**Kick-off: tethered humanoid for heavy remote work**

Plant operators and rescue teams want to send a machine into places built for people but too dangerous for them. We will build an adult-size, two-legged humanoid robot, driven by a remote operator and fed through a tether.

- **Volume:** 4 a year.
- **Control:** the operator's station commands 32 driven axes: six per leg, seven per arm, two each at waist and neck, and one per gripper.
- **Size:** at most 2.2 m tall when upright. It must pass an 800 mm opening with its arms hanging.
- **Mass:** at most 110 kg without the tether.
- **Hands:** 2 kg in each gripper, held continuously with the arm stretched out. Reach is at least 800 mm from shoulder to fingertip. Hands must be exchangeable on an ISO 9409-1-50-4-M6 face.
- **Duty:** it walks, turns and crouches indoors, in the dry, on hard floors that aren't quite flat. The leg drives should last 3,000 hours of walking.
- **Supply:** 48 V DC behind a 63 A breaker, a separate 48 V standby pair behind 4 A, and Ethernet, all in the tether.
- **Safety:** emergency stops on the robot and at the far end of the tether. No single failed contact or wire may defeat a stop. When power goes, the joints that carry load must hold.
- **Falls:** two slings from an overhead gantry catch it. Their attachments must stand twice the robot's weight.

We have a general machine shop with sheet-metal work, welding, printing and assembly. Our usual suppliers cover castings, forgings, mouldings, extrusions, gears, circuit boards, motors and bearings.

Please come back with a layout, the sizing of each axis, and an honest list of what falls short.

---

**What the legs have to carry**

I budget 90 kg, which is 883 N on one foot. Thigh and shank are 420 mm each, and the working stance has the hip pitched 26° and the knee bent 37°. The knee then stands 420 × sin 26° = 184 mm ahead of the hip. With the weight under the hip, that asks 81 N·m of each knee on two legs and 162 N·m on one. The hips are 208 mm apart, so standing on one leg asks 883 × 0.104 = 92 N·m of hip roll.

The obvious choice is a strain-wave joint on every axis. A size 20 unit is rated 64 N·m on average with a 120 N·m peak, so it fails at the knee, and at hip roll it would stand on one leg only above its rating. Larger units would go where the leg is already crowded. I use ball screws instead. A 0.45 N·m motor through a 2.5:1 belt and a 3 mm lead gives 0.45 × 2.5 × 2π × 0.85 / 0.003 = 2.0 kN.

Two such units in each thigh work the hip through levers and rods. Equal strokes pitch it and opposite strokes roll it, so both motors serve whichever axis needs them. On 40 mm of lever that is 160 N·m rated and, at 3.75 kN each, 300 N·m peak. The ankle works the same way from the shank: 156 N·m in pitch and 133 in roll.

The knee gets one unit with a stronger motor and a 4 mm lead. It gives 2.17 kN rated and 4.4 kN peak on 52 mm, which is 113 and 228 N·m. That covers two legs at the rating, and one leg only at the peak, for the length of a step. Walking in this stance loads each knee about half the time, which heats its motor like 162 / √2 = 115 N·m. That is over the rating, so it needs a straighter gait or a stronger motor.

The levers change with the angle. At the hip 40 mm falls to 17 mm at 105° of pitch, so only 68 N·m is rated there; what the torso asks of it has to be worked out. In the deepest squat the knee has 42 mm, or 91 N·m. With 441 N per leg, that carries the weight only up to 206 mm behind the knee. The robot can pass through a deep squat, but it rests there on its brakes.

The screws' buffers don't end hip pitch at 25° back. The joint would run on to about 69°, where a lever meets its rod end. So a horn is milled on the back of each thigh, and it meets the yoke's rear lug one degree past the range. The lug is round about the roll axis, so the stop is the same at every roll. The full 300 N·m presses on it with 300 / 0.029 = 10 kN. Its hollow bears that on about 35 mm², at some 300 MPa, where 7075-T6 yields near 500. A blow at speed isn't in that sum, so the controller has to stop the leg before the horn does.

**Turning under load**

Hip yaw and waist yaw need little torque, so size 20 strain-wave units at 160:1 suit them. They also see the full tilt of leg or torso, up to 300 N·m from the hip drives. I don't want that in the reducer. Each yaw joint gets a crossed roller bearing of 60 × 90 × 13 mm. At 27 kN static on a 75 mm mean diameter it stands 27 × 75 / 2, about 1,000 N·m. This bearing alone locates the joint. The reducer has 0.3 mm of room all round, is centred by its hub, and is bolted where it stands.

**Arms**

Shoulder pitch covers 220° in all, which a screw on a simple lever can't do, so the arms get strain-wave joints. Upper arm, forearm and hand are 280 + 300 + 327 = 907 mm.

I take the payload 20 mm inside the fingertips, 887 mm out. It asks 2 × 9.81 × 0.887 = 17.4 N·m at the shoulder. I estimate the arm at 9.8 kg centred 0.39 m out, another 37.5 N·m. That makes 55 against 64 rated. By the same estimate the elbow needs about 26 against 31, and wrist pitch about 8.7 against 9.5. The wrist is the tightest axis in the arm. Wrist roll carries a centred load and needs almost nothing of its 5 N·m. But an off-centre load would turn it when power goes, so its servo has a spring brake. A disc brake behind the motor would make the hand about 12 mm longer and take 0.5 N·m of what wrist pitch has left. I use a pawl on the servo's side, which drops into a toothed ring on the rotor. It adds no length, and its 0.06 kg costs wrist pitch 0.06 × 9.81 × 0.084 = 0.05 N·m.

Size 20 therefore serves shoulder pitch and roll. Size 17 at 100:1 serves arm twist, elbow and forearm twist. Wrist pitch has a small gearhead driven by a belt, with the motor up in the forearm. Wrist roll, gripper and neck are bought servos, and the roll servo offers the ISO face. Without brakes the head would nod when power goes. Each neck servo therefore carries a spring brake on its back, through a hole in the plate that holds it, so the head stands no higher.

Waist pitch must hold the torso leaning 40° with both arms out and loaded, which I estimate at 211 N·m. Two screw units on 60 mm or more give 240.

**Feet on a floor that isn't flat**

A flat sole rocks on any bump. Three pads always seat, so each foot is a milled frame with two toe pads 200 mm apart and a heel pad 316 mm behind them. A six-axis force sensor lies under the ankle. The heel pad is 233 mm behind the ankle, but 156 N·m balances the full weight only to 177 mm, and to 104 mm where the lever is shortest, 23 mm at one end of the ankle's travel. The controller has to keep the pressure point inside that.

**Making four a year**

No tooling pays at this volume. Frames, yokes, levers and housings are milled or turned from 7075-T6. Torso plates and pads are 6061-T6. The crosses at hip and ankle are 42CrMo4, because their pin seats take reversing side loads. Covers are printed in PA12 powder, most of them 2.5 to 3.5 mm thick, with screw posts and vents printed in.

I repeat pieces wherever I can: 12 screw units share one case, plate and cap, and 13 rotary joints share two housings. Pivots run in PTFE-lined bushes, on hardened 12 mm shafts or, at the crosses, on shoulder screws. Each shaft slips in and is held by a set screw, so a unit comes out with keys and a spanner.

**Power, leads and stopping**

63 A at 48 V is 3.0 kW, while the twelve screw motors alone are rated 5.1 kW. They can't all work at full power together, so the controller must keep the sum under the breaker and each branch to its fuse. A power board in the chest shares the bus out. Each of the 25 large motors has its own driver close by, with a gap pad that leads its heat into metal. Arm leads run through the hollow joints as far as the forearm, and loop past the wrist. Leg trunks pass waist and hips in free bows.

Two contactors in series open the bus. Their second poles open a separate rail that feeds the brakes and the drivers' gates, so bus capacitors can't keep a bridge alive. The stop button and the remote stop each have a contact in both channels, and a safety relay tests the channels. Standby power keeps the computer awake.

**Order of assembly**

Screw units and rotary joints are built on the bench. Foot, shank and thigh follow. The yaw bearings are clamped in the pelvis and shimmed to the measured gap, and then the legs are hung. Column, torso, head and arms come next. Each limb gets its covers once its leads are laid, and the torso's covers go on last, after the tests. For service, a lever and its screw unit slide off sideways together, once the rod is unbolted at its far end.

**Check against the brief**

- 32 axes: met (12 leg, 14 arm, 2 waist, 2 neck, 2 gripper).
- Height: met. Upright it is 165 + 840 + 215 + 490 + 240 = 1,950 mm, under 2,200.
- Width: met with the arms straight down. The elbow guards are outermost, at 2 × (252 + 103.5) = 711 mm of 800. Whether the walk sways less than the 44 mm left on each side has to be worked out.
- Mass: 90 kg is the budget, and the finished robot may come out nearer 96. Both are under 110; to be weighed. At 96 the leg loads above rise by 7%.
- Reach: met, 907 mm against 800.
- 2 kg per hand: inside every rated torque by estimate. To be tested, wrist pitch first, which has only 0.8 N·m left. If the test uses that up, the wrist needs a stronger motor and gearhead.
- ISO hand face: met, four M6 on 50 mm with a 6 mm pin.
- Uneven floors: three pads seat on them. Walking is to be tested.
- 3,000 hours: at an assumed mean of 1.3 kN, with most turns in the unloaded swing, the knee screw lasts (9.5 / 1.3)³ = 390 million turns. At 25 turns a stride and one stride a second, that is 4,300 hours. Its thrust bearing, a 3201 of about 10 kN, carries an equivalent 1.24 × 1.3 = 1.6 kN and lasts (10 / 1.6)³ = 244 million turns, or 2,700 hours at best, since the belt's pull comes on top: missed. Before release the knee needs a stronger thrust bearing, sized with the belt's pull counted in, and a longer unit with its own cap, since the shared one has no room for it. Where that length goes has to be worked out, because the knee already uses 126 of its unit's 128 mm of stroke. Hip and ankle have the same bearing, so its life there must be worked out too, and so must the bushes' wear. Hip, ankle and belts are to be tested.
- Supply: met at the plug, with 80 A contacts for the bus, 5 A ones for standby, and Ethernet. The power sharing above is to be tested.
- Stops and holding: two channels, and a brake or a self-locking worm on every axis. The brake at wrist roll holds 5 N·m, and a payload 100 mm off centre asks 2 × 9.81 × 0.1 = 2. Each neck brake holds 4 N·m, and the head, at about 1.9 kg centred 0.1 m from its axis, asks at most 1.9. The brakes in the screw and wrist motors have no holding torque specified yet. On one leg in the working stance the knee's needs 162 / 0.052 × 0.004 / (2π × 2.5) = 0.8 N·m, friction aside; the deep squat and the other axes have to be worked out. All of it is to be tested, fault by fault.
- Slings: to be tested. If one bracket takes twice the weight of 96 kg, its foot sees 1,884 × 46 / (26 × 16² / 6) = 78 MPa, and prying loads each of its two M8 screws with 1,884 × 54 / (2 × 8) = 6.4 kN. Most of the pull then passes through one M4 screw into the side plate, and that screw has yet to be sized. The whole path needs a proof lift.

**Weak spots still open**

- A leg's axes don't reach all their corners together, so the controller needs a limit table.
- With the hip 25° back and rolled more than 30° out, a lever nears dead centre and can't lift the leg. The limit table must bar that corner.
- With the feet turned out 18° and the legs closed, the heels nearly touch, so the robot steps with its legs spread. A leg that rolls further in strikes the other foot, so the limit table must cover both legs together.
- The screws have wipers but no bellows. The buyer must say how dusty the sites are.
- The collar that ends a nut's outward travel would bend at peak thrust. Over the last 5 mm the controller therefore brings the speed down to 20 mm/s and holds the current to its rated value. The knee's collar then sees about 2,170 × 3.7 / (33 × 1.5² / 6) = 650 MPa, and its quenched and tempered steel yields at 750 or more. That trusts the controller, so the collars must become 2.5 mm thick, on screw tips 1 mm longer to clear the guide rings: at 4.4 kN they then see 4,400 × 3.7 / (33 × 2.5² / 6) = 470 MPa.

The model doesn't have the needed changes yet: its knee still has the 3201 bearing in the shared unit and cap, and its collars are 1.5 mm thick.

design.py (build123d, millimetres) builds the pieces and their assembly, and ends with product, the parts list, where each made piece names the folder of its shop programs. Its other words: bodies: what moves as one, the first standing still; joins: how the copies of a body hold; joints: a tree, each at 0 in the pose drawn; loops: pins that close a linkage; couples: gears, screws, belts and cables; cables: drawn only; order: each copy with the way it comes from, and how far; show: about six seconds of the product at work; yearly: how many are made in a year; spec: the ratings, loads, sizes and flows of such a product; drives: what moves each axis; tools: tool points with their payload; balances: it walks, flies, swims or balances. Part 1 of 5:

FILE: design.py
"""Tethered heavy-work humanoid: 32 driven axes, ball-screw legs and waist, strain-wave arms, three-pad feet."""

import functools
import math
from collections import namedtuple
from contextlib import contextmanager

from build123d import *


# ---- Skeleton. The robot faces -y and its left is +x. A link's own z runs up along it, from the axis at its upper end.
HIP_X = 104  # half the hip spacing
THIGH, SHANK, ANKLE_Z = 420, 420, 165  # hip to knee, knee to ankle, ankle to floor
TOE_OUT = 18  # each foot is bolted on turned outward, by one hole of its sensor; a hole back, it stands straight
WAIST_Z = 215  # hip line to the waist's pitch axis, where the torso's sizes start
SHOULDER_X, SHOULDER_Y, SHOULDER_Z = 252, -13, 333
UPPER_ARM, FOREARM = 280, 300
NECK_Y = -38  # the neck's yaw axis, on the torso
HEAD_Z = 490  # where the head's sizes start, on the torso
NOD = (-55, -10)  # y, z of the head's pitch axis, on the head

POSE = {"hip yaw": 3, "hip roll": 4, "hip pitch": 26, "knee": 37, "shoulder pitch": -4, "shoulder roll": 11, "arm twist": -5, "elbow": 18}

# ---- Axes: range from straight and upright, rated and peak N m at the joint, degrees a second
# A screw unit is rated 2.0 kN (0.45 N m x 2.5, lead 3, 85%) at 168 mm a second, the knee's 2.17 kN (0.65 N m, lead 4) at 224; its driver's current limit sets the peak.
# The torques of the legs' screw axes are those of the pose as drawn; the comments give their levers there and toward the ends of the range.
# Pin to pin, over all of pitch and roll together, the hips' units run from 222 to 321 and the ankles' from 238 to 316; the waist's from 225 to 286, the knee's from 250 to 376.
AXES = {
    "hip yaw": (-40, 40, 64, 120, 130),  # 0.75 N m x 160 x 0.65 at 3500 rpm; the size 20 reducer sets both torques
    "hip roll": (-20, 35, 160, 300, 180),  # two screws at 3.75 kN, on 40 mm
    "hip pitch": (-25, 105, 160, 300, 200),  # the same two, on 40 mm; 32 mm at 60 degrees, 17 at 105
    "knee": (0, 130, 113, 228, 175),  # one screw at 4.4 kN, on 52 mm; 20 mm when straight, 70 at 80 degrees, 42 in the deepest squat
    "ankle pitch": (-35, 55, 156, 200, 200),  # two screws at 2.6 kN, on 39 mm; 23 and 33 mm at the ends
    "ankle roll": (-25, 25, 133, 175, 200),  # the same two, on 33 mm
    "waist yaw": (-45, 45, 64, 120, 120),
    "waist pitch": (-10, 40, 240, 290, 100),  # two screws at 2.4 kN, on 60 mm or more
    "shoulder pitch": (-50, 170, 64, 120, 130),
    "shoulder roll": (0, 110, 64, 120, 130),
    "arm twist": (-90, 90, 31, 70, 180),  # 0.5 N m x 100 x 0.65; the size 17 reducer sets these three
    "elbow": (0, 125, 31, 70, 180),
    "forearm twist": (-90, 90, 31, 70, 240),
    "wrist pitch": (-90, 90, 9.5, 28, 240),  # 0.15 and 0.45 N m x 100 x 0.63
    "wrist roll": (-90, 90, 5, 11, 240),
    "gripper": (0, 46, 4, 11, 55),  # at the knuckle: 80 mm open, 100 N on each finger
    "neck yaw": (-70, 70, 4, 8, 180),
    "neck pitch": (-35, 35, 4, 8, 180),
}

PAYLOAD = 2  # kg in each gripper, with the arm stretched out

# ---- Screws, pins and fits. Every thread in metal is set with medium thread locker.
PITCH = {3: 0.5, 4: 0.7, 5: 0.8, 6: 1.0, 8: 1.25, 10: 1.5}
TAP_DRILL = {3: 2.5, 4: 3.3, 5: 4.2, 6: 5.0, 8: 6.8, 10: 8.5}
CLEAR = {3: 3.4, 4: 4.5, 5: 5.5, 6: 6.6, 8: 9.0}
CAP_HEAD = {3: (5.5, 3, 2.5), 4: (7, 4, 3), 5: (8.5, 5, 4), 6: (10, 6, 5), 8: (13, 8, 6)}  # ISO 4762: across, high, key
BUTTON_HEAD = {3: (5.7, 1.65, 2), 4: (7.6, 2.2, 2.5), 5: (9.5, 2.75, 3), 6: (10.5, 3.3, 4)}  # ISO 7380
COUNTERBORE = {3: 6.5, 4: 8.0, 5: 9.5, 6: 11.0, 8: 15.0}
SUNK_HEAD = (6.72, 1.86, 2)  # ISO 10642 M3: across, high, key
PLASTIC_PILOT = 2.3  # for 2.9 tapping screws
LEAD_IN = 0.4  # chamfer on seats and spigots
PIN_D, BUSH_D, BUSH_FLANGE = 12, 14, 1  # every pivot runs in a steel-backed PTFE bush, ISO 3547
BUSH_LEAD = 1  # chamfer for the bend under a bush's flange
PIN_THREAD, PIN_THREAD_L, PIN_HEAD = 10, 10, (20, 4)  # low-head shoulder screws, in the crosses
PIN_L, REAR_PIN_L = 14, 16  # their ground shoulders; the longer one is the hip's rear pin
PIN_SEAT, PIN_SUNK = PIN_D - 0.02, 4  # each shoulder stands without play in a bore of this size and depth, which takes the side load off its thread
SHAFT_D, DOWEL_SEAT = PIN_D - 0.025, PIN_D - 0.07  # what runs in the bushes is f7; shafts slip into H7 holes, and the levers' short dowels are pressed into holes of this size
SHAFT_FLAT, SHAFT_COLLAR = (5, 5), 2  # a set screw's recess, from the axis and along it; the thickness of a collar
PRESS = 0.03  # holes for m6 dowels are reamed this much under size
WASHER_D, WASHER_T = 18, 1.6  # ISO 7093 M6, on the ends of the shafts
END_PLAY = 0.1  # on each side of what swings in a fork
COVER_WALL, SEAM = 3, (1, 0.7)  # a seam's width and depth
STRIP_T, STRIP_W, GLUE = 2.1, 15, 0.1  # the strips that are bonded on the covers

# ---- Screw unit, along z from its tail pin; the motor lies on +y
UNIT_W = 45
TAIL_R, TAIL_W = 10.5, 15.8
CASE_Z, CASE_FLOOR, PLATE_Z, MOTOR_Z, CAP_TOP = 13, 16, 34, 40, 56
CASE_RIB, CASE_RIB_Z = (-14, 22), TAIL_R + 1  # from y to y: it leads the thrust from the tail lug to the side walls, and clears the boss beside the lug
UNIT_BEARING, BEARING_Z, RING_RIM = (12, 32, 15.9), 37, 27  # 3201 double-row angular contact; it locates the cap on the plate, and their rims of this bore hold its outer ring
CAP_GAP = 0.1  # the cap's seat is bored to the measured ring, to leave this gap or up to 0.03 less: its screws nip the ring, then draw cap and plate flat on the case
UNIT_BOLTS = [(s * x, y) for s in (-1, 1) for x, y in ((18.5, -18.5), (19, 23.5))]
BELT_PITCH, BELT_W, BELT_TEETH = 3, 15, 58  # GT3 3M: 300 N of working pull, against 175 N at the knee's peak
SMALL_TEETH, LARGE_TEETH = 16, 40
BELT_Z, PULLEY_SEAT = 25.5, 22.5  # the large pulley's washer bears on that seat
MOTOR_Y = 43.48  # centre distance of the 174 mm belt
MOTOR_D, MOTOR_PILOT, MOTOR_PCD, MOTOR_SHAFT = 45, 20, 32, 6
MOTOR_FLAT = 2.5  # from the shaft's axis; the flat turns the small pulley, and a set screw holds it there
BELT_SET, MOTOR_HOLE = 0.5, 4  # a motor slides this far each way, on wide holes, to tension its belt
MOTOR_SUNK = 2  # the heads of its screws lie this deep in the plate, clear of the belt's edge
SCREW_D = 16  # at a mean 1.3 kN and a stride a second, the knee's screw lasts 4300 hours
NUT_D, NUT_NOSE, BUFFER_T = 28, (22, 10), 2  # the nose is threaded M22 x 1; a urethane buffer lies on each end of the nut
STOP_COLLAR = (19, 1.5, 2.8)  # it ends the nut's travel: across, thick, and long with its hub
GUIDE, GUIDE_LIP = (8, 16, 5), (15, 1)  # a 688 bearing on the screw's tip carries the guide ring, between two lips of this bore and width
TUBE_D, TUBE_BORE, TUBE_FLOOR = 25, 19.5, 9  # its floor, from the eye
Strut = namedtuple("Strut", "pieces lead nut tube thread motor")  # the nut's body; its shoulder to the eye; the end of the thread; the motor's length
SHORT = Strut(("Screw motor", "Ball screw", "Ball nut", "Push tube"), 3, 26, 136, 199, 100)  # tail pin to eye 220 to 323, from buffer to buffer
LONG = Strut(("Knee motor", "Knee screw", "Knee nut", "Knee tube"), 4, 30, 161, 228, 130)  # 249 to 377

# ---- Rotary joint, along -z from its output face
# Diameter and z of the reducer's flange, body and input; bolt circles as diameter, count and first angle; the motor's stator, its bore, the rotor's bore
Frame = namedtuple("Frame", "name ratio flange flange_z seat_z bolts bolt_l body end output output_bolts output_screw thread input input_z input_bolts bore stator gap rotor stack_z step_z hub_l brake_z")
LARGE = Frame("Large", ratio=160, flange=95, flange_z=-11, seat_z=-19, bolts=(84, 12, 15), bolt_l=25, body=74, end=-44.5, output=62, output_bolts=(46, 8, 22.5), output_screw=4, thread=6,
              input=34, input_z=-50.5, input_bolts=(27.5, 6, 0), bore=21, stator=70, gap=51, rotor=40, stack_z=-51.5, step_z=-64.5, hub_l=18, brake_z=-68.5)  # strain-wave size 20
MEDIUM = Frame("Medium", ratio=100, flange=84, flange_z=-13, seat_z=-20, bolts=(74, 12, 15), bolt_l=20, body=64, end=-48.5, output=54, output_bolts=(40, 12, 15), output_screw=3, thread=4.5,
               input=33, input_z=-55.5, input_bolts=(27, 6, 0), bore=19, stator=60, gap=43, rotor=33, stack_z=-55, step_z=-68, hub_l=16, brake_z=-71.5)  # size 17
BARREL_WALL, JOINT_SEAT, STACK_L = 2, -27, 10
HUB_D, HUB_FLAT, CABLE_BORE = 20, 9.2, 16  # the bores and sleeves pass an XT30 plug
TAIL_D = MEDIUM.body + 2 * BARREL_WALL - 0.04  # of both housings
BRAKE_D, BRAKE_L, LEAD_WAY = 62, 10.5, (0, 26.5)  # the tail's sizes start at the brake's front
BRAKE_SCREWS, BRAKE_SCREW_Z, BRAKE_SUNK = (3, 30), -5, 0.25  # countersunk through the housing into the brake's rim: count and first angle; their heads lie so far under its skin
RING_D, RING_Z, RING_END, READER_D, READER_END, BOARD_Z = 26, -10.3, -14.5, 44, -15.5, -18
OUTPUT_PLATE, OUTPUT_RECESS = 10, 2  # every plate that is bolted on an output
PLATE_FACE = OUTPUT_PLATE - OUTPUT_RECESS  # its outer face
RING_T = 10  # every ring that carries a joint

# ---- The three yaw joints carry leg and torso on a crossed roller bearing of their own, along z from the output face
YAW_BEARING, YAW_BEARING_Z, YAW_SHOULDER = (60, 90, 13), 3, 68  # 27 kN static: 1000 N m of tilt, against 300
YAW_FACE = YAW_BEARING_Z + YAW_BEARING[2]
# This bearing alone locates the joint. The reducer has no pilot in the pelvis and is centred by the hub; a shim under the inner ring is picked to the measured gap, within 0.01
YAW_SHIM, YAW_FLOAT = 0.5, 0.3  # the shim's mean thickness; room round the reducer
CLAMP_GAP = 0.25  # the bearing's rings stand this much longer than their seats, so that the screws clamp them
YAW_BOLTS, YAW_HEADS_Z = (50, 4, 45), 7  # M6 in the hub; the heads of the hub's own screws
CLAMP_D, CLAMP_BORE, CLAMP_T, CLAMP_FLAT, CLAMP_SUNK = 110, 78, 5.5, 49.5, 2.5
CLAMP_PCD, CLAMP_ANGLES = 99, (30, 70, 110, 150)

# ---- Driver boards, in their own x and y
BOARD_T, SPACER_L, PLUG_TOP = 1.6, 4, 6  # spacers lie under the boards on a flat face
PLUG_MATED, LEAD_BEND, CAP_WALL = 7.3, 4, 1.6  # an upright JST GH with its plug, and room over it for the leads to bend
JOINT_END, CAP_SEAT = BOARD_Z - BOARD_T - PLUG_MATED - LEAD_BEND - CAP_WALL, -27.5  # of a joint's cap, and of its screws' heads
BOARD_D, BOARD_BORE, BOARD_HOLES = 62, 15.4, 48  # the round one, of the rotary joints
BOARD_NOTCH = -15  # angle of the two notches in its rim, for the leads of brake and encoder
PHASE_HOLES, PHASE_HOLE_D = [(13.2 * k - 1.6, -23.4) for k in (-1, 0, 1)], 1.75  # for the motor's leads
DRIVER_PLUGS = {"48 V": (-7.5, 27), "48 V on": (7.5, 27), "CAN": (-20, 15), "CAN on": (20, 15), "Brake": (23.5, -9.5), "Encoder": (-14.5, 1)}
RIM_PAD_Y, RIM_PAD_NOTCH = -20.5, (8, -28.5)  # a heat pad lies under its rim from this y outward, beside the bridge; width and end of its notch for the motor's lead
SCREW_BOARD, SCREW_BOARD_HOLES, HEAT_PAD = (-36, 36, -16, 32), [(-31, 0), (31, 0)], (54, 18)  # the oblong one, of the screw units
SCREW_PHASE_HOLES, SCREW_PHASE_HOLE_D = [(18 * k - 1, -12.4) for k in (-1, 0, 1)], 2.5
SCREW_PLUGS = {"48 V": (-9, 32), "48 V on": (9, 32), "CAN": (-30.5, 27), "CAN on": (30.5, 27), "Brake": (31.5, -10.5), "Encoder": (-31.5, 13)}

# ---- Hip, knee and ankle; places are y, z on their link
FORK_OUT = 28
CROSS_W, CROSS_H = 2 * (FORK_OUT + BUSH_FLANGE + END_PLAY - PIN_L + PIN_SUNK), 24  # the heads of the shoulder screws bear on the bushes' flanges
FORK_IN = CROSS_W / 2 + 2 * END_PLAY
ROLL_LUG_FRONT, ROLL_LUG_REAR = FORK_OUT - 0.4, FORK_OUT + 2  # the hip's front lug floats; the rear one takes the rods' pull, through a web
THRUST_T, WEB_Z = 1, 12
LUG_R = 12.5
LEVER_W, LEVER_GAP, LEVER_R = 37.8, 26.2, 11
LEVER_ROD, LEVER_TUBE = (70, 0), (55, -23)  # the two pins of a lever, from its pivot
ROD_L, ROD_PIN, BALL_W = 70, 8, 26
RodEnd = namedtuple("RodEnd", "bore ball neck foot eye")
LEVER_END, EAR_END = RodEnd(ROD_PIN, 22, 10.6, 15, 28), RodEnd(10, 25, 13.6, 18, 31)  # the first lies in a fork; the second stands on a fitted bolt, in a reamed ear
EAR_WASHER, EAR_NUT = 1.6, 8.4  # drawn to 25 kN, the foot lifts at 74 N m and slips at 3.8 kN, against 43 N m and 3.3 kN at the hip's peak
SLEEVE_L, SLEEVE_FLATS = 26, 11  # a lock nut at each end sets the eyes in line
EAR_R, HIP_EAR_T = 9, 14
Linkage = namedtuple("Linkage", "x pivot tail ear")  # half the spacing of the two units; lever pivot; tail pin; the rods' far ends
HIP = Linkage(48, (-8, -55), (13, -335), (48, 2))
ANKLE = Linkage(41, (-4, -358), (23, -66), (46, 0))
LEVER_HALF = LEVER_W / 2 + BUSH_FLANGE + END_PLAY  # with its bushes and their play
KNEE_TAIL, KNEE_CRANK = (8, -111), ANKLE.tail  # one shaft is the knee's crank pin and the tail pin of both ankle units
KNEE_STUD = (30, 20)  # on each end of the knee's shaft: its length, and how far it stands out
KNEE_IN, KNEE_OUT = 24.5, 33  # half the widths of the shank's fork and of the thigh's round it
KNEE_NOSE, KNEE_CEILING = (-33, 28.4, 8), -383  # y, z, radius on the shank, and z on the thigh: they meet one degree past straight
KNEE_REAR = (16, -341, 10.5)  # the thigh's cheeks run straight from the knee to this round, and the crank meets them one degree past the range
HIP_TAIL_IN = 15  # the hip units' tail shafts run from here outward
HIP_HORN = [(0, -42.3), (19.6, -29.8, 3), (19.6, -20.2), (29, -24.8), (29, -33), (5, -51)]  # y, z on the thigh: it meets the yoke's rear lug one degree past the range, and clears the front one when the thigh is raised
EAR_GRIPS = {"Hip bolt": BALL_W + HIP_EAR_T, "Ankle bolt": BALL_W + FORK_OUT - FORK_IN}
HIP_OUTPUT_Z, YOKE_PLATE = 62, (30, 40)
THIGH_FRONT, THIGH_REAR, THIGH_HALF, THIGH_HEAD_HALF = -52, 6, 18, 25
THIGH_HEAD_FRONT, THIGH_HEAD_END = -62, -188  # the head carries the hip's drivers so far forward that their mated plugs stand ahead of the push tubes
THIGH_BOARD, KNEE_BOARD_Z, SHANK_BOARD = (-51, -149), -232, (-11, -271)
NECK_FRONT = -21  # of the thigh, under the hip
NECK_HOLES = [*[(0, z) for z in (-51, -67, -83)], *[(x, z) for x in (-9, 9) for z in (-59, -75)]]
SHANK_HALF, SHANK_FRONT_TOP, SHANK_FRONT_LOW = 14, -56, -28
THIGH_SCREWS_TOP, THIGH_SCREWS_LOW, THIGH_SCREW_Y = [(-21, -145), (21, -145), (-21, -159), (21, -159)], [(0, -330)], -74  # x, z of the cover's screws; where their heads bear
KNEE_CAP_SCREWS = [(s * (THIGH_HALF - 4), -366) for s in (-1, 1)]  # x, z on the beam's front
SHIN_SCREWS_TOP, SHIN_SCREWS_LOW = [(0, -88)], [(-9, -309), (9, -309)]

# ---- Foot, from the ankle's centre
YOKE_BASE = (-41, -33)
SENSOR_D, SENSOR_Z, SENSOR_PCD, SENSOR_HOLES = 76, -65, 54, 360 // TOE_OUT
SENSOR_BOLTS = [(x, y) for x in (-11, 11) for y in (-27, 27)]
HUB_TOP, FOOT_UNDER, HEEL_RIDGE = -46, -84, -36
SENSOR_COVER_TOP, SENSOR_COVER_SCREWS = -41.5, [(-16, -54), (16, -54)]
PADS = [(-100, -83), (100, -83), (0, 233)]
PAD_D, PAD_PCD, PAD_L, SOLE_H = 45, 32, 74, 7

# ---- Pelvis and waist, from the hip line
PELVIS_HALF, PELVIS_DEPTH, PELVIS_CORNER = HIP_X + CLAMP_FLAT, 54.5, (129, 28)
WAIST_OUTPUT_Z = 125
YOKE_TOP, COLUMN_LOW = HIP_OUTPUT_Z - YAW_FACE, WAIST_OUTPUT_Z + YAW_FACE
PELVIS_Z = (YOKE_TOP + CLAMP_GAP, COLUMN_LOW - CLAMP_GAP)
PELVIS_STEPS = [(100, 81), (56, 116)]  # beyond this x it ends at that z
PELVIS_SCREWS, PELVIS_REAR_SCREWS = [(s * x, z) for x, z in ((120, 74), (93, 110)) for s in (-1, 1)], [(-32, 128), (32, 128)]  # x, z
PELVIS_BOARD_X, PELVIS_BOARD_Z = 64, 92  # the yaw joints' drivers, on its back
COLUMN_D, BLOCK_LOW, BLOCK_TOP, BLOCK_HALF, WAIST_HEAD = 62, 147, 160, 73, KNEE_IN
WAIST_X, WAIST_EAR, WAIST_TAIL = 55, (73, 10), (56, 247)  # y, z from the waist's pitch axis
WAIST_EAR_X = WAIST_X - TUBE_D / 2 - 0.5

# ---- Hardened shafts. Each slips into its piece, is located by its two end washers or by a collar, and is then locked by a set screw in a recess
TAIL_END = TAIL_W / 2 + END_PLAY
HIP_TAIL_SEAT = HIP.x - TAIL_END - SHAFT_COLLAR
Shaft = namedtuple("Shaft", "start end lock collar", defaults=[None])  # along x: its ends, its set screw, and the face that its collar seats on


def even_shaft(half, lock=0):
    return Shaft(-half, half, lock)


SHAFTS = {"Hip shaft": even_shaft(HIP.x + LEVER_HALF), "Ankle shaft": even_shaft(ANKLE.x + LEVER_HALF), "Crank shaft": even_shaft(ANKLE.x + TAIL_END, 21),
          "Pivot shaft": even_shaft(KNEE_OUT + BUSH_FLANGE + END_PLAY, 19), "Waist tail shaft": even_shaft(WAIST_X + TAIL_END), "Waist ear shaft": even_shaft(WAIST_X + TUBE_D / 2 + END_PLAY, 34.5),
          "Hip tail shaft": Shaft(HIP_TAIL_IN, HIP.x + TAIL_END, 27, HIP_TAIL_SEAT), "Knee tail shaft": Shaft(-THIGH_HEAD_HALF, THIGH_HEAD_HALF + SHAFT_COLLAR, 16.5, THIGH_HEAD_HALF)}
Pivot = namedtuple("Pivot", "shaft at angle wall")  # y, z on its link; the way to its set screw, from +y toward +z; how far the piece reaches that way
PIVOTS = {"hip lever": Pivot("Hip shaft", HIP.pivot, 0, THIGH_REAR - HIP.pivot[0]), "hip tail": Pivot("Hip tail shaft", HIP.tail, 40, TAIL_R), "knee tail": Pivot("Knee tail shaft", KNEE_TAIL, 0, TAIL_R),
          "knee": Pivot("Pivot shaft", (0, 0), 25, 14), "crank": Pivot("Crank shaft", KNEE_CRANK, 15, TAIL_R), "ankle lever": Pivot("Ankle shaft", ANKLE.pivot, 0, 17.5),
          "waist": Pivot("Pivot shaft", (0, WAIST_Z), 180, LUG_R), "waist ear": Pivot("Waist ear shaft", (WAIST_EAR[0], WAIST_Z + WAIST_EAR[1]), 0, 11), "waist tail": Pivot("Waist tail shaft", WAIST_TAIL, 180, TAIL_R)}

# ---- Torso, from the waist's pitch axis
PITCH_OUTPUT_X = 170
SIDE_T, TOP_T, BACK_T, TRAY_T = 7.94, 9.53, 7.94, 7.94  # stock plate
SIDE_OUT = PITCH_OUTPUT_X + JOINT_SEAT
SIDE_IN, SIDE_MID = SIDE_OUT - SIDE_T, SIDE_OUT - SIDE_T / 2
FRAME_FRONT, FRAME_BACK, FRAME_LOW, FRAME_TOP = -72, 96, 20, 381
BEAM_Z, BEAM_HALF = (24, 40), 26
TOP_Z = FRAME_TOP + TOP_T
BEAM_SCREWS = [(y, 32) for y in (-17, 0, 17)]  # y, z in the side plates
TRAY_SCREWS = [(FRAME_FRONT + 8, z) for z in (80, 160, 240)]
BACK_SCREWS = [(FRAME_BACK - 8, z) for z in (60, 120, 180, 240, 295)]
TOP_SCREWS = [-60, 45, 80]  # y
SLING_X, SLING_Y, SLING_EYE_Z, SLING_BASE, SLING_FOOT = 154, -46, 488, 100, 16
SLING_BOLTS = [(108, SLING_Y - 12), (108, SLING_Y + 12)]
CHEST_SCREW_Z, BACK_COVER_SCREW_Z = (260, 50), (320, 100)
CHEST_HALF, CHEST_TOP, SEAM_Y = 165, 404, SHOULDER_Y
RIB_X = 69
CHEST_PLATE = (-59, 59, 204, 314)  # x and z
CHEST_PLATE_Y, CHEST_PLATE_T = -171, 3.04
CHEST_PLATE_SCREWS = [(x, z) for x in (-50, 50) for z in (213, 303)]
STOP_AT, TETHER_AT = (20, 68), (0, 75)  # x, y on the top plate; x, z on the back plate
SOCKET_BACK = 12  # the sockets of the electronic units, from their lids
STOP_PANEL = 4.5  # the stop button takes a panel of 5 at most
NECK_WAYS = [(0, NECK_Y), (0, 15)]  # x, y of the cable ways in the top plate

# ---- Arm
ROLL_PLATE_Z = -53  # upper face of the plate that the upper arm hangs on
TWIST_Z = ROLL_PLATE_Z - OUTPUT_PLATE + OUTPUT_RECESS
SHELL_SCREWS, HUMP_SCREWS = [(-60, -26), (-60, 26)], [(-25, -36), (25, -36)]  # x, z
ARM_COVER_SCREWS = [(-15, -108), (-15, -155)]
GUARD_SCREWS, ELBOW_COVER_SCREWS, FOREARM_COVER_SCREWS = [(-18, -56), (18, -56)], [(-10, -75), (10, -75)], [(-30, -200), (30, -200)]  # y, z
ELBOW_X, FOREARM_TWIST_Z = -4, -78  # output faces
SHOULDER_WAY_X, ELBOW_WAY_Z = -57, -55  # cable ways through the brackets' rings
ARM_BLADE, ARM_DEPTH = (-26, ELBOW_X + OUTPUT_RECESS), 42
FOREARM_BLADE, WRIST_PLATE_X = (-13, 23), 15
FOREARM_MID = sum(FOREARM_BLADE) / 2
LIP_T, LIP_SCREWS = 2.5, [(FOREARM_MID + x, z) for x in (-15, 15) for z in (-124, -178)]  # x, z; the forearm's covers lap over its blade
CUFF_Y, CUFF_SCREWS = 39, [(-14, -75), (14, -75)]  # x, z
WRIST_BELT_TEETH, WRIST_BELT_W, WRIST_MOTOR_D, WRIST_MOTOR_L, WRIST_RATIO = 75, 9, 40, 54, 100
WRIST_BELT_Z = -15.5  # from the face of the wrist's motor
WRIST_CENTRES = (WRIST_BELT_TEETH - SMALL_TEETH) * BELT_PITCH / 2
WRIST_GEAR_D, WRIST_GEAR_L, WRIST_GEAR_PCD, WRIST_OUTPUT_PCD = 52, 32, 42, 26
BARREL_R, HAND_PLATE = 30, (-50, -40)
HAND_BOLTS = [(x, y) for x in (-30, 30) for y in (-20, 20)]
WRIST_SENSOR_Z, ROLL_END_Z, TOOL_Z = -63, -134, -143
ROLL_PCD, TOOL_D, TOOL_PCD, GRIPPER_PCD = 76, 90, 50, 83  # the output face is ISO 9409-1-50-4-M6
TOOL_PIN, TOOL_PIN_AT = (6, 12), (TOOL_PCD / 2, 0)  # that standard's pin, on the bolt circle midway between two screws
GRIPPER_D, GRIPPER_END = 77, -203
SENSOR_PLUG_Z, ROLL_PLUG_Z, GRIPPER_PLUG_Z = -56.5, -88, -180
KNUCKLE_IN, KNUCKLE_OUT, FINGER_LINK, FINGER_TIP = (13, -222), (33, -214), (4, -57), -327  # y, z

# ---- Clips of the leg trunks, by their screws
CLIP_T, CLIP_REACH = 1.2, 8  # band; from the cable's side to the screw
TRUNK_D = 10  # two lie side by side in a clip
TORSO_CLIP, PELVIS_CLIP = (62, 42), (96, 76)  # y, z on the side plates; x, z, high enough for the trunks to bend out round the turning hip yoke
THIGH_CLIP, KNEE_CLIP_Z = (18, -78), -290  # x, z

# ---- Neck and head
SERVO_D, SERVO_L, SERVO_PCD, SERVO_OUTPUT_PCD = 58, 52, 46, 30
SERVO_BRAKE = (34, 16)  # across and long; it lies on a neck servo's back and stands through the plate that holds the servo
NOD_CHEEK = 10  # the head hangs on this one wall
LIMITER_D, LIMITER_FLANGE = 7, (10, 1)  # a steel sleeve round each of its screws takes their preload off the nylon
FACE_Y = -95  # the wall that carries the optics
EYES = [(-38, 64), (38, 64)]  # x, z
OPTIC_BOLTS = 26  # two M3 in the back of each unit
SPOT, LAMPS, CHIN_LENS, WINDOW = (0, 130), [(-51, 134), (51, 134)], (-32, -2), (42, -6)
OPTIC_SCREWS = [SPOT, *LAMPS, *[p for unit in (*EYES, CHIN_LENS, WINDOW) for p in ((unit[0], unit[1] - OPTIC_BOLTS / 2), (unit[0], unit[1] + OPTIC_BOLTS / 2))]]
SPOT_D, SPOT_Y = 58, -130
SPOT_LEAD, LAMP_LEADS, CHIN_LEAD, WINDOW_LEAD = (0, 112), [(-55, 129), (55, 129)], (-18, 6), (52, -6)  # where leads pass the wall
SPLICE = (0, -56, 89)  # the head trunk branches here
SIDE_WAYS, FLOOR_WAY = [(-72, 108), (-72, 60)], (-18, -72)  # and the sides and floor of the box behind it
CROWN_Z, CREST_TOP = 166, 240
CHEEK_X, CHEEK_T, CHEEK_TOE_IN = 74, 12, 5


# ======================================================================== modelling helpers
X, Y, Z = Vector(1, 0, 0), Vector(0, 1, 0), Vector(0, 0, 1)
ADD, CUT, KEEP = Mode.ADD, Mode.SUBTRACT, Mode.INTERSECT
Boss = namedtuple("Boss", "u v r")  # a circle that an outline wraps


def sind(a):
    return math.sin(math.radians(a))


def cosd(a):
    return math.cos(math.radians(a))


def ring_of(pcd, count=4, start=45, centre=(0, 0)):
    """Places on a bolt circle."""
    return [(centre[0] + pcd / 2 * cosd(start + k * 360 / count), centre[1] + pcd / 2 * sind(start + k * 360 / count)) for k in range(count)]


def on(axis, level, places):
    """Places on a plane across an axis, as points. They are (y, z) across x, (x, z) across y and (x, y) across z."""
    return [Vector({"x": (level, u, v), "y": (u, level, v), "z": (u, v, level)}[axis]) for u, v in places]


def mirrored(half):
    """An outline from its half on +u."""
    return [*half, *[(Boss(-p.u, p.v, p.r) if isinstance(p, Boss) else (-p[0], *p[1:])) for p in half[::-1] if p[0] != 0]]


def outline(nodes):
    """A face through corners (u, v), rounded corners (u, v, radius) and Boss circles."""
    if sum(a[0] * b[1] - b[0] * a[1] for a, b in zip(nodes, [*nodes[1:], nodes[0]])) < 0:
        nodes = nodes[::-1]
    lines, edges = [], []
    for a, b in zip(nodes, [*nodes[1:], nodes[0]]):
        (p, r), (q, s) = [(Vector(n[0], n[1]), n.r if isinstance(n, Boss) else 0) for n in (a, b)]
        run = (q - p).normalized().rotate(Axis.Z, math.degrees(math.asin((r - s) / (q - p).length)))
        lines.append([p + run.cross(Z) * r, q + run.cross(Z) * s, run])
    for node, before, after in zip(nodes, [lines[-1], *lines], lines):
        corner, bend = Vector(node[0], node[1]), before[2] - after[2]
        if isinstance(node, Boss):
            edges.append(Edge.make_three_point_arc(before[1], corner + bend.normalized() * node.r, after[0]))
        elif len(node) > 2 and node[2]:
            half = math.acos(before[2].dot(after[2])) / 2
            before[1], after[0] = corner - before[2] * node[2] * math.tan(half), corner + after[2] * node[2] * math.tan(half)
            edges.append(Edge.make_three_point_arc(before[1], corner - bend.normalized() * node[2] * (1 / math.cos(half) - 1), after[0]))
        else:
            edges.append(None)
    return Face(Wire([e for arc, line in zip(edges, lines) for e in (arc, Edge.make_line(*line[:2])) if e is not None]))


def disc(d, centre=(0, 0)):
    return Face(Wire([Edge.make_circle(d / 2, Plane((*centre, 0)))]))


def rectangle(u0, u1, v0, v1, r=0):
    return outline([(u0, v0, r), (u1, v0, r), (u1, v1, r), (u0, v1, r)])


def prism(axis, faces, start, end, mode=ADD, both=False):
    """Extrudes outlines along an axis, from start to end; both: on the other side of the middle too."""
    plane = {"x": Plane.YZ, "y": Plane.XZ, "z": Plane.XY}[axis]
    along = {"x": X, "y": Y, "z": Z}[axis]
    faces = [outline(f) if isinstance(f, list) else f for f in (faces if isinstance(faces, tuple) else (faces,))]
    spans = [(start, end), (-start, -end)] if both else [(start, end)]
    add([Solid.extrude((plane * f).moved(Pos(along * a)), along * (b - a)) for f in faces for a, b in spans], mode=mode)


def spun(profile):
    """The solid of a profile of (radius, z) corners about z."""
    return Solid.revolve(Plane.XZ * (outline(profile) if isinstance(profile, list) else profile), 360, Axis.Z)


def turned(profile):
    add(spun(profile))


def facing(at, way):
    """A place whose z points that way."""
    return Location(Plane(at, x_dir=Y if abs(Vector(way).X) > 0.9 else X, z_dir=way))


def holes(points, way, profile):
    tool = spun([(0, -0.01), (profile[0][0], -0.01), *profile])
    add([facing(p, way) * tool for p in points], mode=CUT)


def drilled(points, way, d, depth):
    """Through holes, entered at the points."""
    holes(points, way, [(d / 2, 0), (d / 2, depth + 0.01), (0, depth + 0.01)])


def counterbored(points, way, size, depth, sunk, hole=None):
    """Through holes for cap screws, with room for the head."""
    d = COUNTERBORE[size]
    holes(points, way, [(d / 2, 0), (d / 2, sunk), (0, sunk)])
    drilled([p + way * sunk for p in points], way, hole or CLEAR[size], depth - sunk)


def tapped(points, way, size, depth, through=False):
    """Threads; under a blind one the tap drill runs on for two and a half pitches."""
    core, deep = TAP_DRILL[size] / 2, depth + 2.5 * PITCH[size]
    end = [(size / 2, depth + 0.01), (0, depth + 0.01)] if through else [(size / 2, depth), (core, depth), (core, deep), (0, deep + core / math.tan(math.radians(59)))]
    holes(points, way, [(size / 2, 0), *end])


def countersunk(points, way, size, depth, d):
    """Through holes with a 90 degree seat of that diameter."""
    r = CLEAR[size] / 2
    holes(points, way, [(d / 2, 0), (r, d / 2 - r), (r, depth + 0.01), (0, depth + 0.01)])


def seat(points, way, d, depth, through=True, lead=LEAD_IN):
    """H7 holes with a lead-in: reamed up to 25, bored above."""
    far = depth + 0.01 * through
    holes(points, way, [(d / 2 + lead, 0), (d / 2, lead), (d / 2, far), (0, far)])


def bush_seats(at, way, outer, inner, other=None):
    """Two lugs that are reamed in line; a flanged bush goes into each from its outside."""
    for s, face in ((1, outer), (-1, other or outer)):
        seat([at + way * s * face], -way * s, BUSH_D, face - inner, lead=BUSH_LEAD)


def lock_of(name, s=1):
    """Where a pivot's set screw meets the axis of its shaft, and the way out to it; s = -1: the shaft is put in from -x."""
    pivot = PIVOTS[name]
    return Vector(s * SHAFTS[pivot.shaft].lock, *pivot.at), Vector(0, cosd(pivot.angle), sind(pivot.angle))


def lock_thread(name, s=1):
    (at, out), wall = lock_of(name, s), PIVOTS[name].wall
    tapped([at + out * wall], -out, 4, wall - PIN_D / 2 + 0.5, through=True)


def brake_ways():
    """The ways out to the screws that hold a brake."""
    return [Vector(*p) for p in ring_of(2, *BRAKE_SCREWS)]


def sunk(points, way, d, depth):
    """Plain flat-bottomed holes, in bought units and printed pieces."""
    add([facing(p, way) * Solid.make_cylinder(d / 2, depth) for p in points], mode=CUT)


def posts(points, way, d, length):
    add([facing(p, way) * Solid.make_cylinder(d / 2, length) for p in points])


def placed_on(at, way, places):
    """Places on the face that lies across that way, as points."""
    return [(facing(at, way) * Pos(*p)).position for p in places]


def joint_ring(size, at, way, thick=RING_T, bore=None):
    """Bore and threads for a rotary joint that goes in that way; the bore may run on beyond the ring."""
    seat([at], way, size.body + 2 * BARREL_WALL, bore or thick)
    tapped(placed_on(at, way, ring_of(*size.bolts)), way, 3, 7 if bore else thick, through=not bore)


def output_seat(size, at, way, thick=OUTPUT_PLATE, sunk_heads=False, bolts=None):
    """Pilot recess, bolts and cable hole of a plate that sits on a joint's output; way leads from its face into the plate."""
    bolts = placed_on(at + way * OUTPUT_RECESS, way, bolts or ring_of(*size.output_bolts))
    seat([at], way, size.output, OUTPUT_RECESS, through=False)
    if sunk_heads:
        counterbored([p + way * (thick - OUTPUT_RECESS) for p in bolts], -way, size.output_screw, thick - OUTPUT_RECESS, thick - OUTPUT_PLATE)
    else:
        drilled(bolts, way, CLEAR[size.output_screw], thick - OUTPUT_RECESS)
    drilled([at + way * OUTPUT_RECESS], way, CABLE_BORE, thick - OUTPUT_RECESS)


def clamp_places():
    return [(CLAMP_PCD / 2 * cosd(a), s * CLAMP_PCD / 2 * sind(a)) for a in CLAMP_ANGLES for s in (-1, 1)]


def motor_slot(u, v):
    """The seat of a motor's pilot, drawn out along v for the belt's tension."""
    return [Boss(u, v - BELT_SET, MOTOR_PILOT / 2 + 0.05), Boss(u, v + BELT_SET, MOTOR_PILOT / 2 + 0.05)]


def inset(corners, by):
    """The corners of a closed outline, moved inward."""
    turn = math.copysign(1, sum(a[0] * b[1] - b[0] * a[1] for a, b in zip(corners, [*corners[1:], corners[0]])))
    out = []
    for a, p, b in zip([corners[-1], *corners], corners, [*corners[1:], corners[0]]):
        n1, n2 = [Z.cross(Vector(q[0] - o[0], q[1] - o[1]).normalized()) * turn for o, q in ((a, p), (p, b))]
        move = (n1 + n2) * (by / (1 + n1.dot(n2)))
        out.append((p[0] + move.X, p[1] + move.Y, max(p[2] - by, 1) if len(p) > 2 and p[2] else 0))
    return out


def skin(rows, wall=0.0, axis="z", smooth=False, past=0.0):
    """A body lofted through rows of (level, corners), less a wall; past: it runs on beyond its first and last rows."""
    plane = {"x": Plane.YZ, "y": Plane.XZ, "z": Plane.XY}[axis]
    way = math.copysign(past, rows[-1][0] - rows[0][0])
    levels = [rows[0][0] - way, *[r[0] for r in rows[1:-1]], rows[-1][0] + way]
    wires = [(plane * outline(inset(corners, wall))).outer_wire().moved(Pos(on(axis, level, [(0, 0)])[0])) for level, (_, corners) in zip(levels, rows)]
    return Solid.make_loft(wires, ruled=not smooth)


def triangle(u, v, size, angle):
    """A vent whose point looks that way."""
    return [(u + size * cosd(angle + k * 120), v + size * sind(angle + k * 120), 0.8) for k in range(3)]


def both_sides(*outlines):
    return (*outlines, *[[(-p[0], *p[1:]) for p in o] for o in outlines])


def other_hand(piece):
    with BuildPart() as twin:
        add(mirror(piece, Plane.YZ, mode=Mode.PRIVATE))
    return twin.part


def strip(rows, pattern, **how):
    """A strip that lies on the front of a lofted cover."""
    with BuildPart() as band:
        prism("y", pattern, -200, -20)
        add(skin(rows, -STRIP_T, **how), mode=KEEP)
        add(skin(rows, -GLUE, **how), mode=CUT)
    return band.part


def seam(core, axis, level, span):
    """A shallow groove round a cover, on a plane across an axis; core is what stays under it."""
    slab = Solid.extrude({"x": Plane.YZ, "z": Plane.XY}[axis] * rectangle(*span), {"x": X, "z": Z}[axis] * SEAM[0])
    add(Pos(on(axis, level - SEAM[0] / 2, [(0, 0)])[0]) * slab - core, mode=CUT)


def engraved(core, axis, outlines, start, end):
    """Shallow recesses in a cover, seen along an axis; core is what stays under them."""
    with BuildPart(mode=Mode.PRIVATE) as stamp:
        prism(axis, outlines, start, end)
    add(stamp.part - core, mode=CUT)


def screw_posts(places, inner, head, body, way=Y, size=4):
    """Posts inside a printed cover, from a frame's face at inner out to its skin; the screws' heads sit at head."""
    axis = "x" if abs(way.X) else "y"
    for p in on(axis, inner, places):
        add(facing(p, -way) * Solid.make_cylinder(6, 120) & body)
    sunk(on(axis, inner, places), -way, CLEAR[size], 120)
    sunk(on(axis, head, places), -way, COUNTERBORE[size] + 0.5, 120)


# ======================================================================== standard parts
def socket(z, key, depth):
    prism("z", [(key / math.sqrt(3) * cosd(60 * k), key / math.sqrt(3) * sind(60 * k)) for k in range(6)], z - depth, z + 1, CUT)


def shank(size, length, top=0):
    tip = 0.6 * PITCH.get(size, 0.5)
    return [(0, top - length), (size / 2 - tip, top - length), (size / 2, top - length + tip), (size / 2, top)]


def make_cap_screw(size, length):
    d, high, key = CAP_HEAD[size]
    with BuildPart() as screw:
        turned([*shank(size, length), (d / 2, 0), (d / 2, 0.9 * high), (d / 2 - 0.1 * high, high), (0, high)])
        socket(high, key, 0.55 * high)
    return screw.part


def make_button_screw(size, length):
    d, high, key = BUTTON_HEAD[size]
    with BuildPart() as screw:
        turned([*shank(size, length), (d / 2, 0), (d / 2, 0.15 * high), (0.4 * d, 0.65 * high), (0.24 * d, high), (0, high)])
        socket(high, key, 0.6 * high)
    return screw.part


def make_countersunk_screw(length):
    d, high, key = SUNK_HEAD
    with BuildPart() as screw:  # M3; the top of its head is z = 0
        turned([*shank(3, length - high, -high), (d / 2, 0), (0, 0)])
        socket(0, key, 1.1)
    return screw.part


def make_fitted_bolt(grip):
    r = EAR_END.bore / 2 - 0.01
    with BuildPart() as bolt:  # its ground shank runs through ball and ear
        turned([*shank(EAR_END.bore, EAR_WASHER + EAR_NUT + 3, -grip), (r, -grip), (r, 0), (8, 0), (8, 6.3), (7.3, 7), (0, 7)])
        socket(7, 8, 4.5)
    return bolt.part


def make_tapping_screw(length):
    with BuildPart() as screw:
        turned([*shank(2.9, length), (2.8, 0), (2.8, 1.2), (1.8, 2.2), (0, 2.2)])
        prism("z", (rectangle(-1.4, 1.4, -0.3, 0.3), rectangle(-0.3, 0.3, -1.4, 1.4)), 1, 3, CUT)
    return screw.part


def make_shoulder_screw(length):
    d, high = PIN_HEAD
    r = SHAFT_D / 2
    with BuildPart() as screw:
        turned([*shank(PIN_THREAD, PIN_THREAD_L, -length), (r, -length), (r, 0), (d / 2, 0), (d / 2, high - 0.8), (d / 2 - 0.8, high), (0, high)])
        socket(high, 5, 3.5)
    return screw.part


def make_set_screw(size, length):
    with BuildPart() as screw:
        turned([*shank(size, length), (0, 0)])
        socket(0, size / 2, length / 2)
    return screw.part


def make_shaft(name):
    (start, end, lock, collar), r, (flat, long) = SHAFTS[name], SHAFT_D / 2, SHAFT_FLAT
    with BuildPart() as shaft:  # its recess looks along +x
        turned([(0, start), (r - 0.5, start), (r, start + 1), (r, end - 1), (r - 0.5, end), (0, end)])
        if collar:
            prism("z", disc(WASHER_D), collar, collar + SHAFT_COLLAR)
        prism("z", rectangle(flat, PIN_D, -r, r), lock - long / 2, lock + long / 2, CUT)
        sunk([Z * end], -Z, 6, 12)
        if not collar:
            sunk([Z * start], Z, 6, 12)
    return shaft.part


def make_cable_sleeve(wall):
    r, end = CABLE_BORE / 2 + 0.04, 0.1 - wall
    with BuildPart() as sleeve:  # its lip lies above z = 0
        turned([(6, end), (r - 0.6, end), (r, end + 1), (r, 0), (9, 0), (9, 1), (7, 1), (6, 0)])
    return sleeve.part


def make_cable_clip(d):
    t, end = CLIP_T, d / 2 + CLIP_REACH + 5
    r, bend, upper = (d + t) / 2, 1 + t / 2, 1.5 * t + 0.2  # to the middle of the band: its loop, and its upper leg's bend and height
    fall = math.degrees(math.asin((r + t / 2 - upper - bend) / (r + bend)))
    with BuildPart() as clip:  # it lies on z = 0; the cable runs along y above x = 0
        with BuildLine(Plane.XZ) as path:
            Line((end, t / 2), (0, t / 2))
            CenterArc((0, r + t / 2), r, -90, -270 - fall)
            CenterArc(((r + bend) * cosd(fall), upper + bend), bend, 180 - fall, 90 + fall)
            Line(((r + bend) * cosd(fall), upper), (end, upper))
        with BuildSketch(Plane((end, 0, t / 2), x_dir=Y, z_dir=-X)):
            Rectangle(10, t)
        sweep(path=path.line)
        sunk([X * (end - 5)], Z, 4.4, 3 * t)
        fillet(clip.edges().filter_by(Axis.Z).group_by(Axis.X)[-1], 4)
    return clip.part


def make_dowel(d, length):
    d = SHAFT_D if d == PIN_D else d
    with BuildPart() as pin:
        turned([(0, 0), (d / 2 - 0.5, 0), (d / 2, 1), (d / 2, length - 1), (d / 2 - 0.5, length), (0, length)])
    return pin.part


def make_bush(length, flange=False):
    bore, r = PIN_D / 2 + 0.01, BUSH_D / 2 + 0.02  # it is 0.04 over its H7 seat
    with BuildPart() as bush:  # a flange lies above z = 0
        top = [(r, -0.5), (r + 0.5, 0), (10, 0), (10, BUSH_FLANGE), (bore + 0.8, BUSH_FLANGE), (bore, 0.2)] if flange else [(r, 0), (bore, 0)]
        low = -length + BUSH_FLANGE * flange
        turned([(bore, low), (r - 0.3, low), (r, low + 0.6), *top])
    return bush.part


def make_diamond_pin():
    r, half = TOOL_PIN[0] / 2, TOOL_PIN[1] / 2
    with BuildPart() as pin:  # its head, above z = 0, bears only along y: it sets the angle and leaves the centring to the pilot
        turned([(0, -half), (r - 0.5, -half), (r, 1 - half), (r, 0), (r - 0.01, 0.3), (r - 0.01, half - 1), (r - 0.5, half), (0, half)])
        for s in (-1, 1):
            prism("z", [(s * 0.8, r), (s * 2.3, 0), (s * 0.8, -r), (s * 2 * r, -r), (s * 2 * r, r)], 0, half, CUT)
    return pin.part


def make_compression_limiter():
    bore, r, (d, thick) = CLEAR[4] / 2, LIMITER_D / 2 + 0.02, LIMITER_FLANGE
    with BuildPart() as limiter:  # its flange lies above z = 0
        turned([(bore, -NOD_CHEEK), (r - 0.3, -NOD_CHEEK), (r, 0.6 - NOD_CHEEK), (r, 0), (d / 2, 0), (d / 2, thick), (bore, thick)])
    return limiter.part


def make_tube(bore, d, start, end):
    with BuildPart() as tube:
        turned([(bore / 2, start), (d / 2, start), (d / 2, end), (bore / 2, end)])
    return tube.part


def make_nut(size, key, high):
    with BuildPart() as nut:
        prism("z", [(key / math.sqrt(3) * cosd(60 * k), key / math.sqrt(3) * sind(60 * k)) for k in range(6)], 0, high)
        sunk([Vector()], Z, size, high)
    return nut.part


def make_rod_end_eye(size):
    with BuildPart() as eye:  # the ball's bore runs along x, the stud along -z
        prism("x", disc(size.eye), -3.5, 3.5)
        turned([*shank(ROD_PIN, 16, -17), (3.4, 1 - size.eye / 2), (0, 1 - size.eye / 2)])
        add(Rot(0, 90, 0) * Solid.make_sphere(size.ball / 2 + 0.03), mode=CUT)
    return eye.part


def make_rod_end_ball(size):
    bore, r, neck, foot = size.bore / 2 + 0.01, size.ball / 2, size.neck / 2, size.foot / 2
    z = math.sqrt(r * r - neck * neck)
    with BuildPart() as ball:  # its necks let the eye tilt 42 degrees
        with BuildSketch(Plane.XZ):
            with BuildLine():
                Polyline((neck, z), (foot, BALL_W / 2), (bore, BALL_W / 2), (bore, -BALL_W / 2), (foot, -BALL_W / 2), (neck, -z))
                ThreePointArc((neck, -z), (r, 0), (neck, z))
            make_face()
        revolve(axis=Axis.Z)
    return ball.part


def d_bore(d, start, end):
    """A bore with a flat, for a shaft with a flat."""
    prism("z", (disc(d) & rectangle(-d, d, -d, d / 2 - d / 12)).faces()[0], start, end, CUT)

def make_pulley(teeth, bore, width):
    r, half = teeth * BELT_PITCH / (2 * math.pi) - 0.38, width / 2
    groove = [(-1.15, 0), (-0.9, 0.85), (-0.4, 1.28), (0.4, 1.28), (0.9, 0.85), (1.15, 0)]  # along the rim, depth
    with BuildPart() as pulley:  # the middle of its teeth is z = 0
        prism("z", [((r - deep) * math.cos(a), (r - deep) * math.sin(a)) for k in range(teeth) for u, deep in groove for a in [k * 2 * math.pi / teeth + u / (r + 0.38)]], -half, half)
        if teeth == SMALL_TEETH:
            prism("z", disc(18), half, half + 1, both=True)
            sunk([Y * r], -Y, 3, r)  # its set screw lies below the teeth
        else:
            prism("z", disc(SCREW_D), half, BEARING_Z - BELT_Z)  # the hub bears on the bearing's inner ring
            prism("z", disc(WASHER_D + 1), -half, PULLEY_SEAT - BELT_Z, CUT)
        d_bore(bore, -half - 1, 15)
    return pulley.part


def make_belt(teeth, first, second, centres, width):
    r1, r2 = [n * BELT_PITCH / (2 * math.pi) for n in (first, second)]
    lean = math.asin((r1 - r2) / centres)
    run, wrap = centres * math.cos(lean), r2 * (math.pi - 2 * lean)

    def along(s, out):
        """The point s along the pitch line, from behind the first pulley, and out beyond it."""
        s = (s - r1 * (math.pi / 2 + lean)) % (teeth * BELT_PITCH)
        if s > 2 * run + wrap:
            a = math.pi - lean + (s - 2 * run - wrap) / r1
            return (r1 + out) * math.cos(a), (r1 + out) * math.sin(a)
        if run < s < run + wrap:
            a = lean + (s - run) / r2
            return (r2 + out) * math.cos(a), centres + (r2 + out) * math.sin(a)
        side, s = (1, s) if s <= run else (-1, 2 * run + wrap - s)
        return side * ((r1 + out) * math.cos(lean) - s * math.sin(lean)), (r1 + out) * math.sin(lean) + s * math.cos(lean)

    tooth = [(-1.0, -0.38), (-0.45, -1.5), (0.45, -1.5), (1.0, -0.38)]
    with BuildPart() as belt:
        prism("z", [Boss(0, 0, r1 + 0.8), Boss(0, centres, r2 + 0.8)], -width / 2, width / 2)
        prism("z", [along(k * BELT_PITCH + u, out) for k in range(teeth) for u, out in tooth], -width, width, CUT)
    return belt.part


def make_servo_motor(d, length):
    r = d / 2
    with BuildPart() as case:  # its face is z = 0 and its shaft points down; brake and encoder lie in its tail
        turned([(0, 8), (MOTOR_SHAFT / 2 + 0.05, 8), (MOTOR_SHAFT / 2 + 0.05, -2), (MOTOR_PILOT / 2 - 0.4, -2), (MOTOR_PILOT / 2 - 0.02, -1.6), (MOTOR_PILOT / 2 - 0.02, 0), (r, 0), (r, 0.62 * length), (r - 0.6, 0.62 * length + 0.6), (r, 0.62 * length + 1.2), (r, length - 2), (r - 2, length), (0, length)])
        sunk(on("z", 0, ring_of(MOTOR_PCD, 3, 90)), Z, 3, 7)
        prism("z", rectangle(-7, 7, -4, 4, 1), length - 5, length, CUT)  # keyed socket
    return case.part


def make_motor_shaft(length, flat, inside=7.9):
    with BuildPart() as shaft:
        turned([(0, -length), (MOTOR_SHAFT / 2 - 0.4, -length), (MOTOR_SHAFT / 2, 0.4 - length), (MOTOR_SHAFT / 2, inside), (0, inside)])
        prism("z", rectangle(-4, 4, MOTOR_FLAT, 4), -length, flat - length, CUT)
    return shaft.part


def make_ball_screw(strut):
    journal, top, low, end, tip = UNIT_BEARING[0] / 2, BEARING_Z + UNIT_BEARING[2], PULLEY_SEAT + 0.5, strut.thread, GUIDE[0] / 2 + 0.004  # k5
    far = end + STOP_COLLAR[2] + GUIDE[2] - 0.3  # short of the guide bearing's face, so that the screw in its tip clamps bearing and collar
    with BuildPart() as screw:  # its shoulder bears on the bearing's inner ring
        turned([(0, low), (journal - 0.4, low), (journal, low + 0.4), (journal, top), (SCREW_D / 2, top), (SCREW_D / 2, end - 1), (SCREW_D / 2 - 1, end), (tip, end), (tip, far - 0.4), (tip - 0.4, far), (0, far)])
        prism("z", rectangle(-6, 6, journal * 5 / 6, 7), low, BEARING_Z + 0.5, CUT)
        sunk([Z * low], Z, 6, 10)
        sunk([Z * far], -Z, 5, 18)
    return screw.part


def make_guide_bearing():
    bore, d, wide = GUIDE
    with BuildPart() as bearing:
        turned([(bore / 2, 0), (d / 2 - 0.3, 0), (d / 2, 0.3), (d / 2, wide - 0.3), (d / 2 - 0.3, wide), (bore / 2, wide)])
    return bearing.part


def make_ball_nut(strut):
    (nose, long), bore = NUT_NOSE, SCREW_D / 2 + 0.05
    with BuildPart() as nut:  # its shoulder is z = 0
        turned([(bore, -strut.nut), (NUT_D / 2 - 0.6, -strut.nut), (NUT_D / 2, 0.6 - strut.nut), (NUT_D / 2, 0), (nose / 2, 0), (nose / 2, long - 0.6), (nose / 2 - 0.6, long), (bore, long)])
        prism("x", rectangle(-9, 9, -18, -6), NUT_D / 2 - 1, NUT_D / 2 + 1, CUT, both=True)  # spanner flats
    return nut.part


def make_reducer_case(size):
    r, out, hole, mouth = size.body / 2 - 0.01, size.output / 2 + 0.1, size.bore / 2 + 2.6, size.input / 2 + 0.1
    with BuildPart() as case:
        turned([(hole, size.end + 5.1), (mouth, size.end + 5.1), (mouth, size.end), (r - 0.8, size.end), (r, size.end + 0.8), (r, size.seat_z), (size.flange / 2, size.seat_z), (size.flange / 2, size.flange_z),
                (r, size.flange_z), (r, -3.8), (r - 0.8, -3), (out, -3), (out, -17), (hole, -17)])
        sunk(on("z", size.seat_z, ring_of(*size.bolts)), Z, CLEAR[3], size.flange_z - size.seat_z)
    return case.part


def make_reducer_output(size):
    r, hole = size.output / 2 - 0.01, size.bore / 2 + 2.6
    with BuildPart() as output:
        turned([(hole, -16.9), (r, -16.9), (r, -0.5), (r - 0.5, 0), (hole, 0)])
        sunk(on("z", 0, ring_of(*size.output_bolts)), -Z, size.output_screw, size.thread)
    return output.part


def make_reducer_input(size):
    bore, r = size.bore / 2, size.input / 2
    with BuildPart() as shaft:  # wave generator on its hollow shaft
        turned([(bore, -1), (bore + 2.5, -1), (bore + 2.5, size.end + 5), (r, size.end + 5), (r, size.input_z), (bore, size.input_z)])
        sunk(on("z", size.input_z, ring_of(*size.input_bolts)), Z, 3, 4.5)
    return shaft.part


def make_stator(size):
    r, bore, top, low = size.stator / 2 - 0.02, size.gap / 2, size.stack_z, size.stack_z - STACK_L
    with BuildPart() as stator:  # lamination stack and potted end windings
        turned([(bore, low), (bore + 1.3, low), (bore + 2, low - 4.5), (r - 2.4, low - 4.5), (r - 1.7, low), (r, low), (r, top), (r - 1.7, top), (r - 2.4, top + 4.5), (bore + 2, top + 4.5), (bore + 1.3, top), (bore, top)])
    return stator.part


def make_magnet_ring(size):
    return make_tube(size.rotor, size.gap - 1, size.step_z + 1.5, size.step_z + 1.5 + STACK_L + 1)


def make_brake_body():
    r = BRAKE_D / 2 - 0.02
    with BuildPart() as brake:  # coil, springs and armature round the disc
        turned([(13.5, 0), (r - 0.5, 0), (r, -0.5), (r, -BRAKE_L), (13.5, -BRAKE_L), (13.5, -4.8), (21.3, -4.8), (21.3, -1.7), (13.5, -1.7)])
        sunk(on("z", -BRAKE_L, ring_of(BOARD_HOLES, 2, 0)), Z, 3, 9)
        sunk(on("z", 0, [LEAD_WAY]), -Z, 5, BRAKE_L)  # way for the motor's leads
        for out in brake_ways():
            sunk([out * r + Z * BRAKE_SCREW_Z], -out, 3, 7)
    return brake.part


def make_brake_disc():
    with BuildPart() as rotor:  # it floats along the hub's flat
        turned([(HUB_D / 2, 0), (13, 0), (13, -2), (21, -2), (21, -4.5), (13, -4.5), (13, RING_Z + 0.3), (HUB_D / 2, RING_Z + 0.3)])
        prism("z", rectangle(-5, 5, HUB_FLAT + 0.02, 11), 0, RING_Z + 0.3)  # the bore's flat
    return rotor.part


def make_encoder_ring():
    with BuildPart() as ring:
        turned([(HUB_D / 2, RING_Z), (RING_D / 2, RING_Z), (RING_D / 2, RING_END), (HUB_D / 2, RING_END)])
        sunk([Vector(0, RING_D / 2, (RING_Z + RING_END) / 2)], -Y, 3, 4)
    return ring.part


def make_encoder_reader():
    room, places = RING_D / 2 + 0.5, ring_of(BOARD_HOLES, 2, 0)
    with BuildPart() as reader:  # it shuts the ring in; its two posts carry the driver board
        turned([(room, -BRAKE_L), (READER_D / 2, -BRAKE_L), (READER_D / 2, READER_END), (BOARD_BORE / 2, READER_END), (BOARD_BORE / 2, RING_END - 0.4), (room, RING_END - 0.4)])
        posts(on("z", -BRAKE_L, places), -Z, 7, -BOARD_Z - BRAKE_L)
        sunk(on("z", -BRAKE_L, places), -Z, CLEAR[3], -BOARD_Z - BRAKE_L)
    return reader.part


def make_yaw_ring(bore, d):
    low, top = YAW_BEARING_Z, YAW_FACE
    with BuildPart() as ring:
        turned([(bore / 2 + 0.5, low), (d / 2 - 0.5, low), (d / 2, low + 0.5), (d / 2, top - 0.5), (d / 2 - 0.5, top), (bore / 2 + 0.5, top), (bore / 2, top - 0.5), (bore / 2, low + 0.5)])
    return ring.part


def make_rim_pad(gap):
    r, (w, end) = BOARD_D / 2, RIM_PAD_NOTCH
    with BuildPart() as pad:  # as it is squeezed between a round driver and the metal under it
        prism("z", disc(BOARD_D - 1), -gap, 0)
        prism("z", disc(READER_D + 1), -gap, 0, CUT)
        prism("z", mirrored([(w / 2, end, 2), (w / 2, RIM_PAD_Y), (r, RIM_PAD_Y), (r, r)]), -gap, 0, CUT)
    return pad.part


def make_heat_pad():
    w, h = HEAT_PAD
    with BuildPart() as pad:  # as it is squeezed between a driver's bridge and the frame
        prism("z", rectangle(-w / 2, w / 2, -h / 2, h / 2), -SPACER_L, 0)
    return pad.part


def make_foot_sensor():
    r = SENSOR_D / 2 - 0.02
    with BuildPart() as sensor:
        turned([(0, SENSOR_Z), (r - 0.6, SENSOR_Z), (r, SENSOR_Z + 0.6), (r, -48), (r - 1, -48), (r - 1, YOKE_BASE[0]), (12.98, YOKE_BASE[0]), (12.98, YOKE_BASE[0] + 1.8), (0, YOKE_BASE[0] + 1.8)])
        sunk(on("z", YOKE_BASE[0], SENSOR_BOLTS), -Z, 5, 9)
        sunk(on("z", SENSOR_Z, ring_of(SENSOR_PCD, SENSOR_HOLES, 90)), Z, 5, 9)
    return sensor.part


def make_sole():
    with BuildPart() as sole:  # its back is z = 0
        turned([(0, -SOLE_H), (26, -SOLE_H, 5), (28, 0), (5, 0), (5, 11), (4, 12), (0, 12)])
    return sole.part
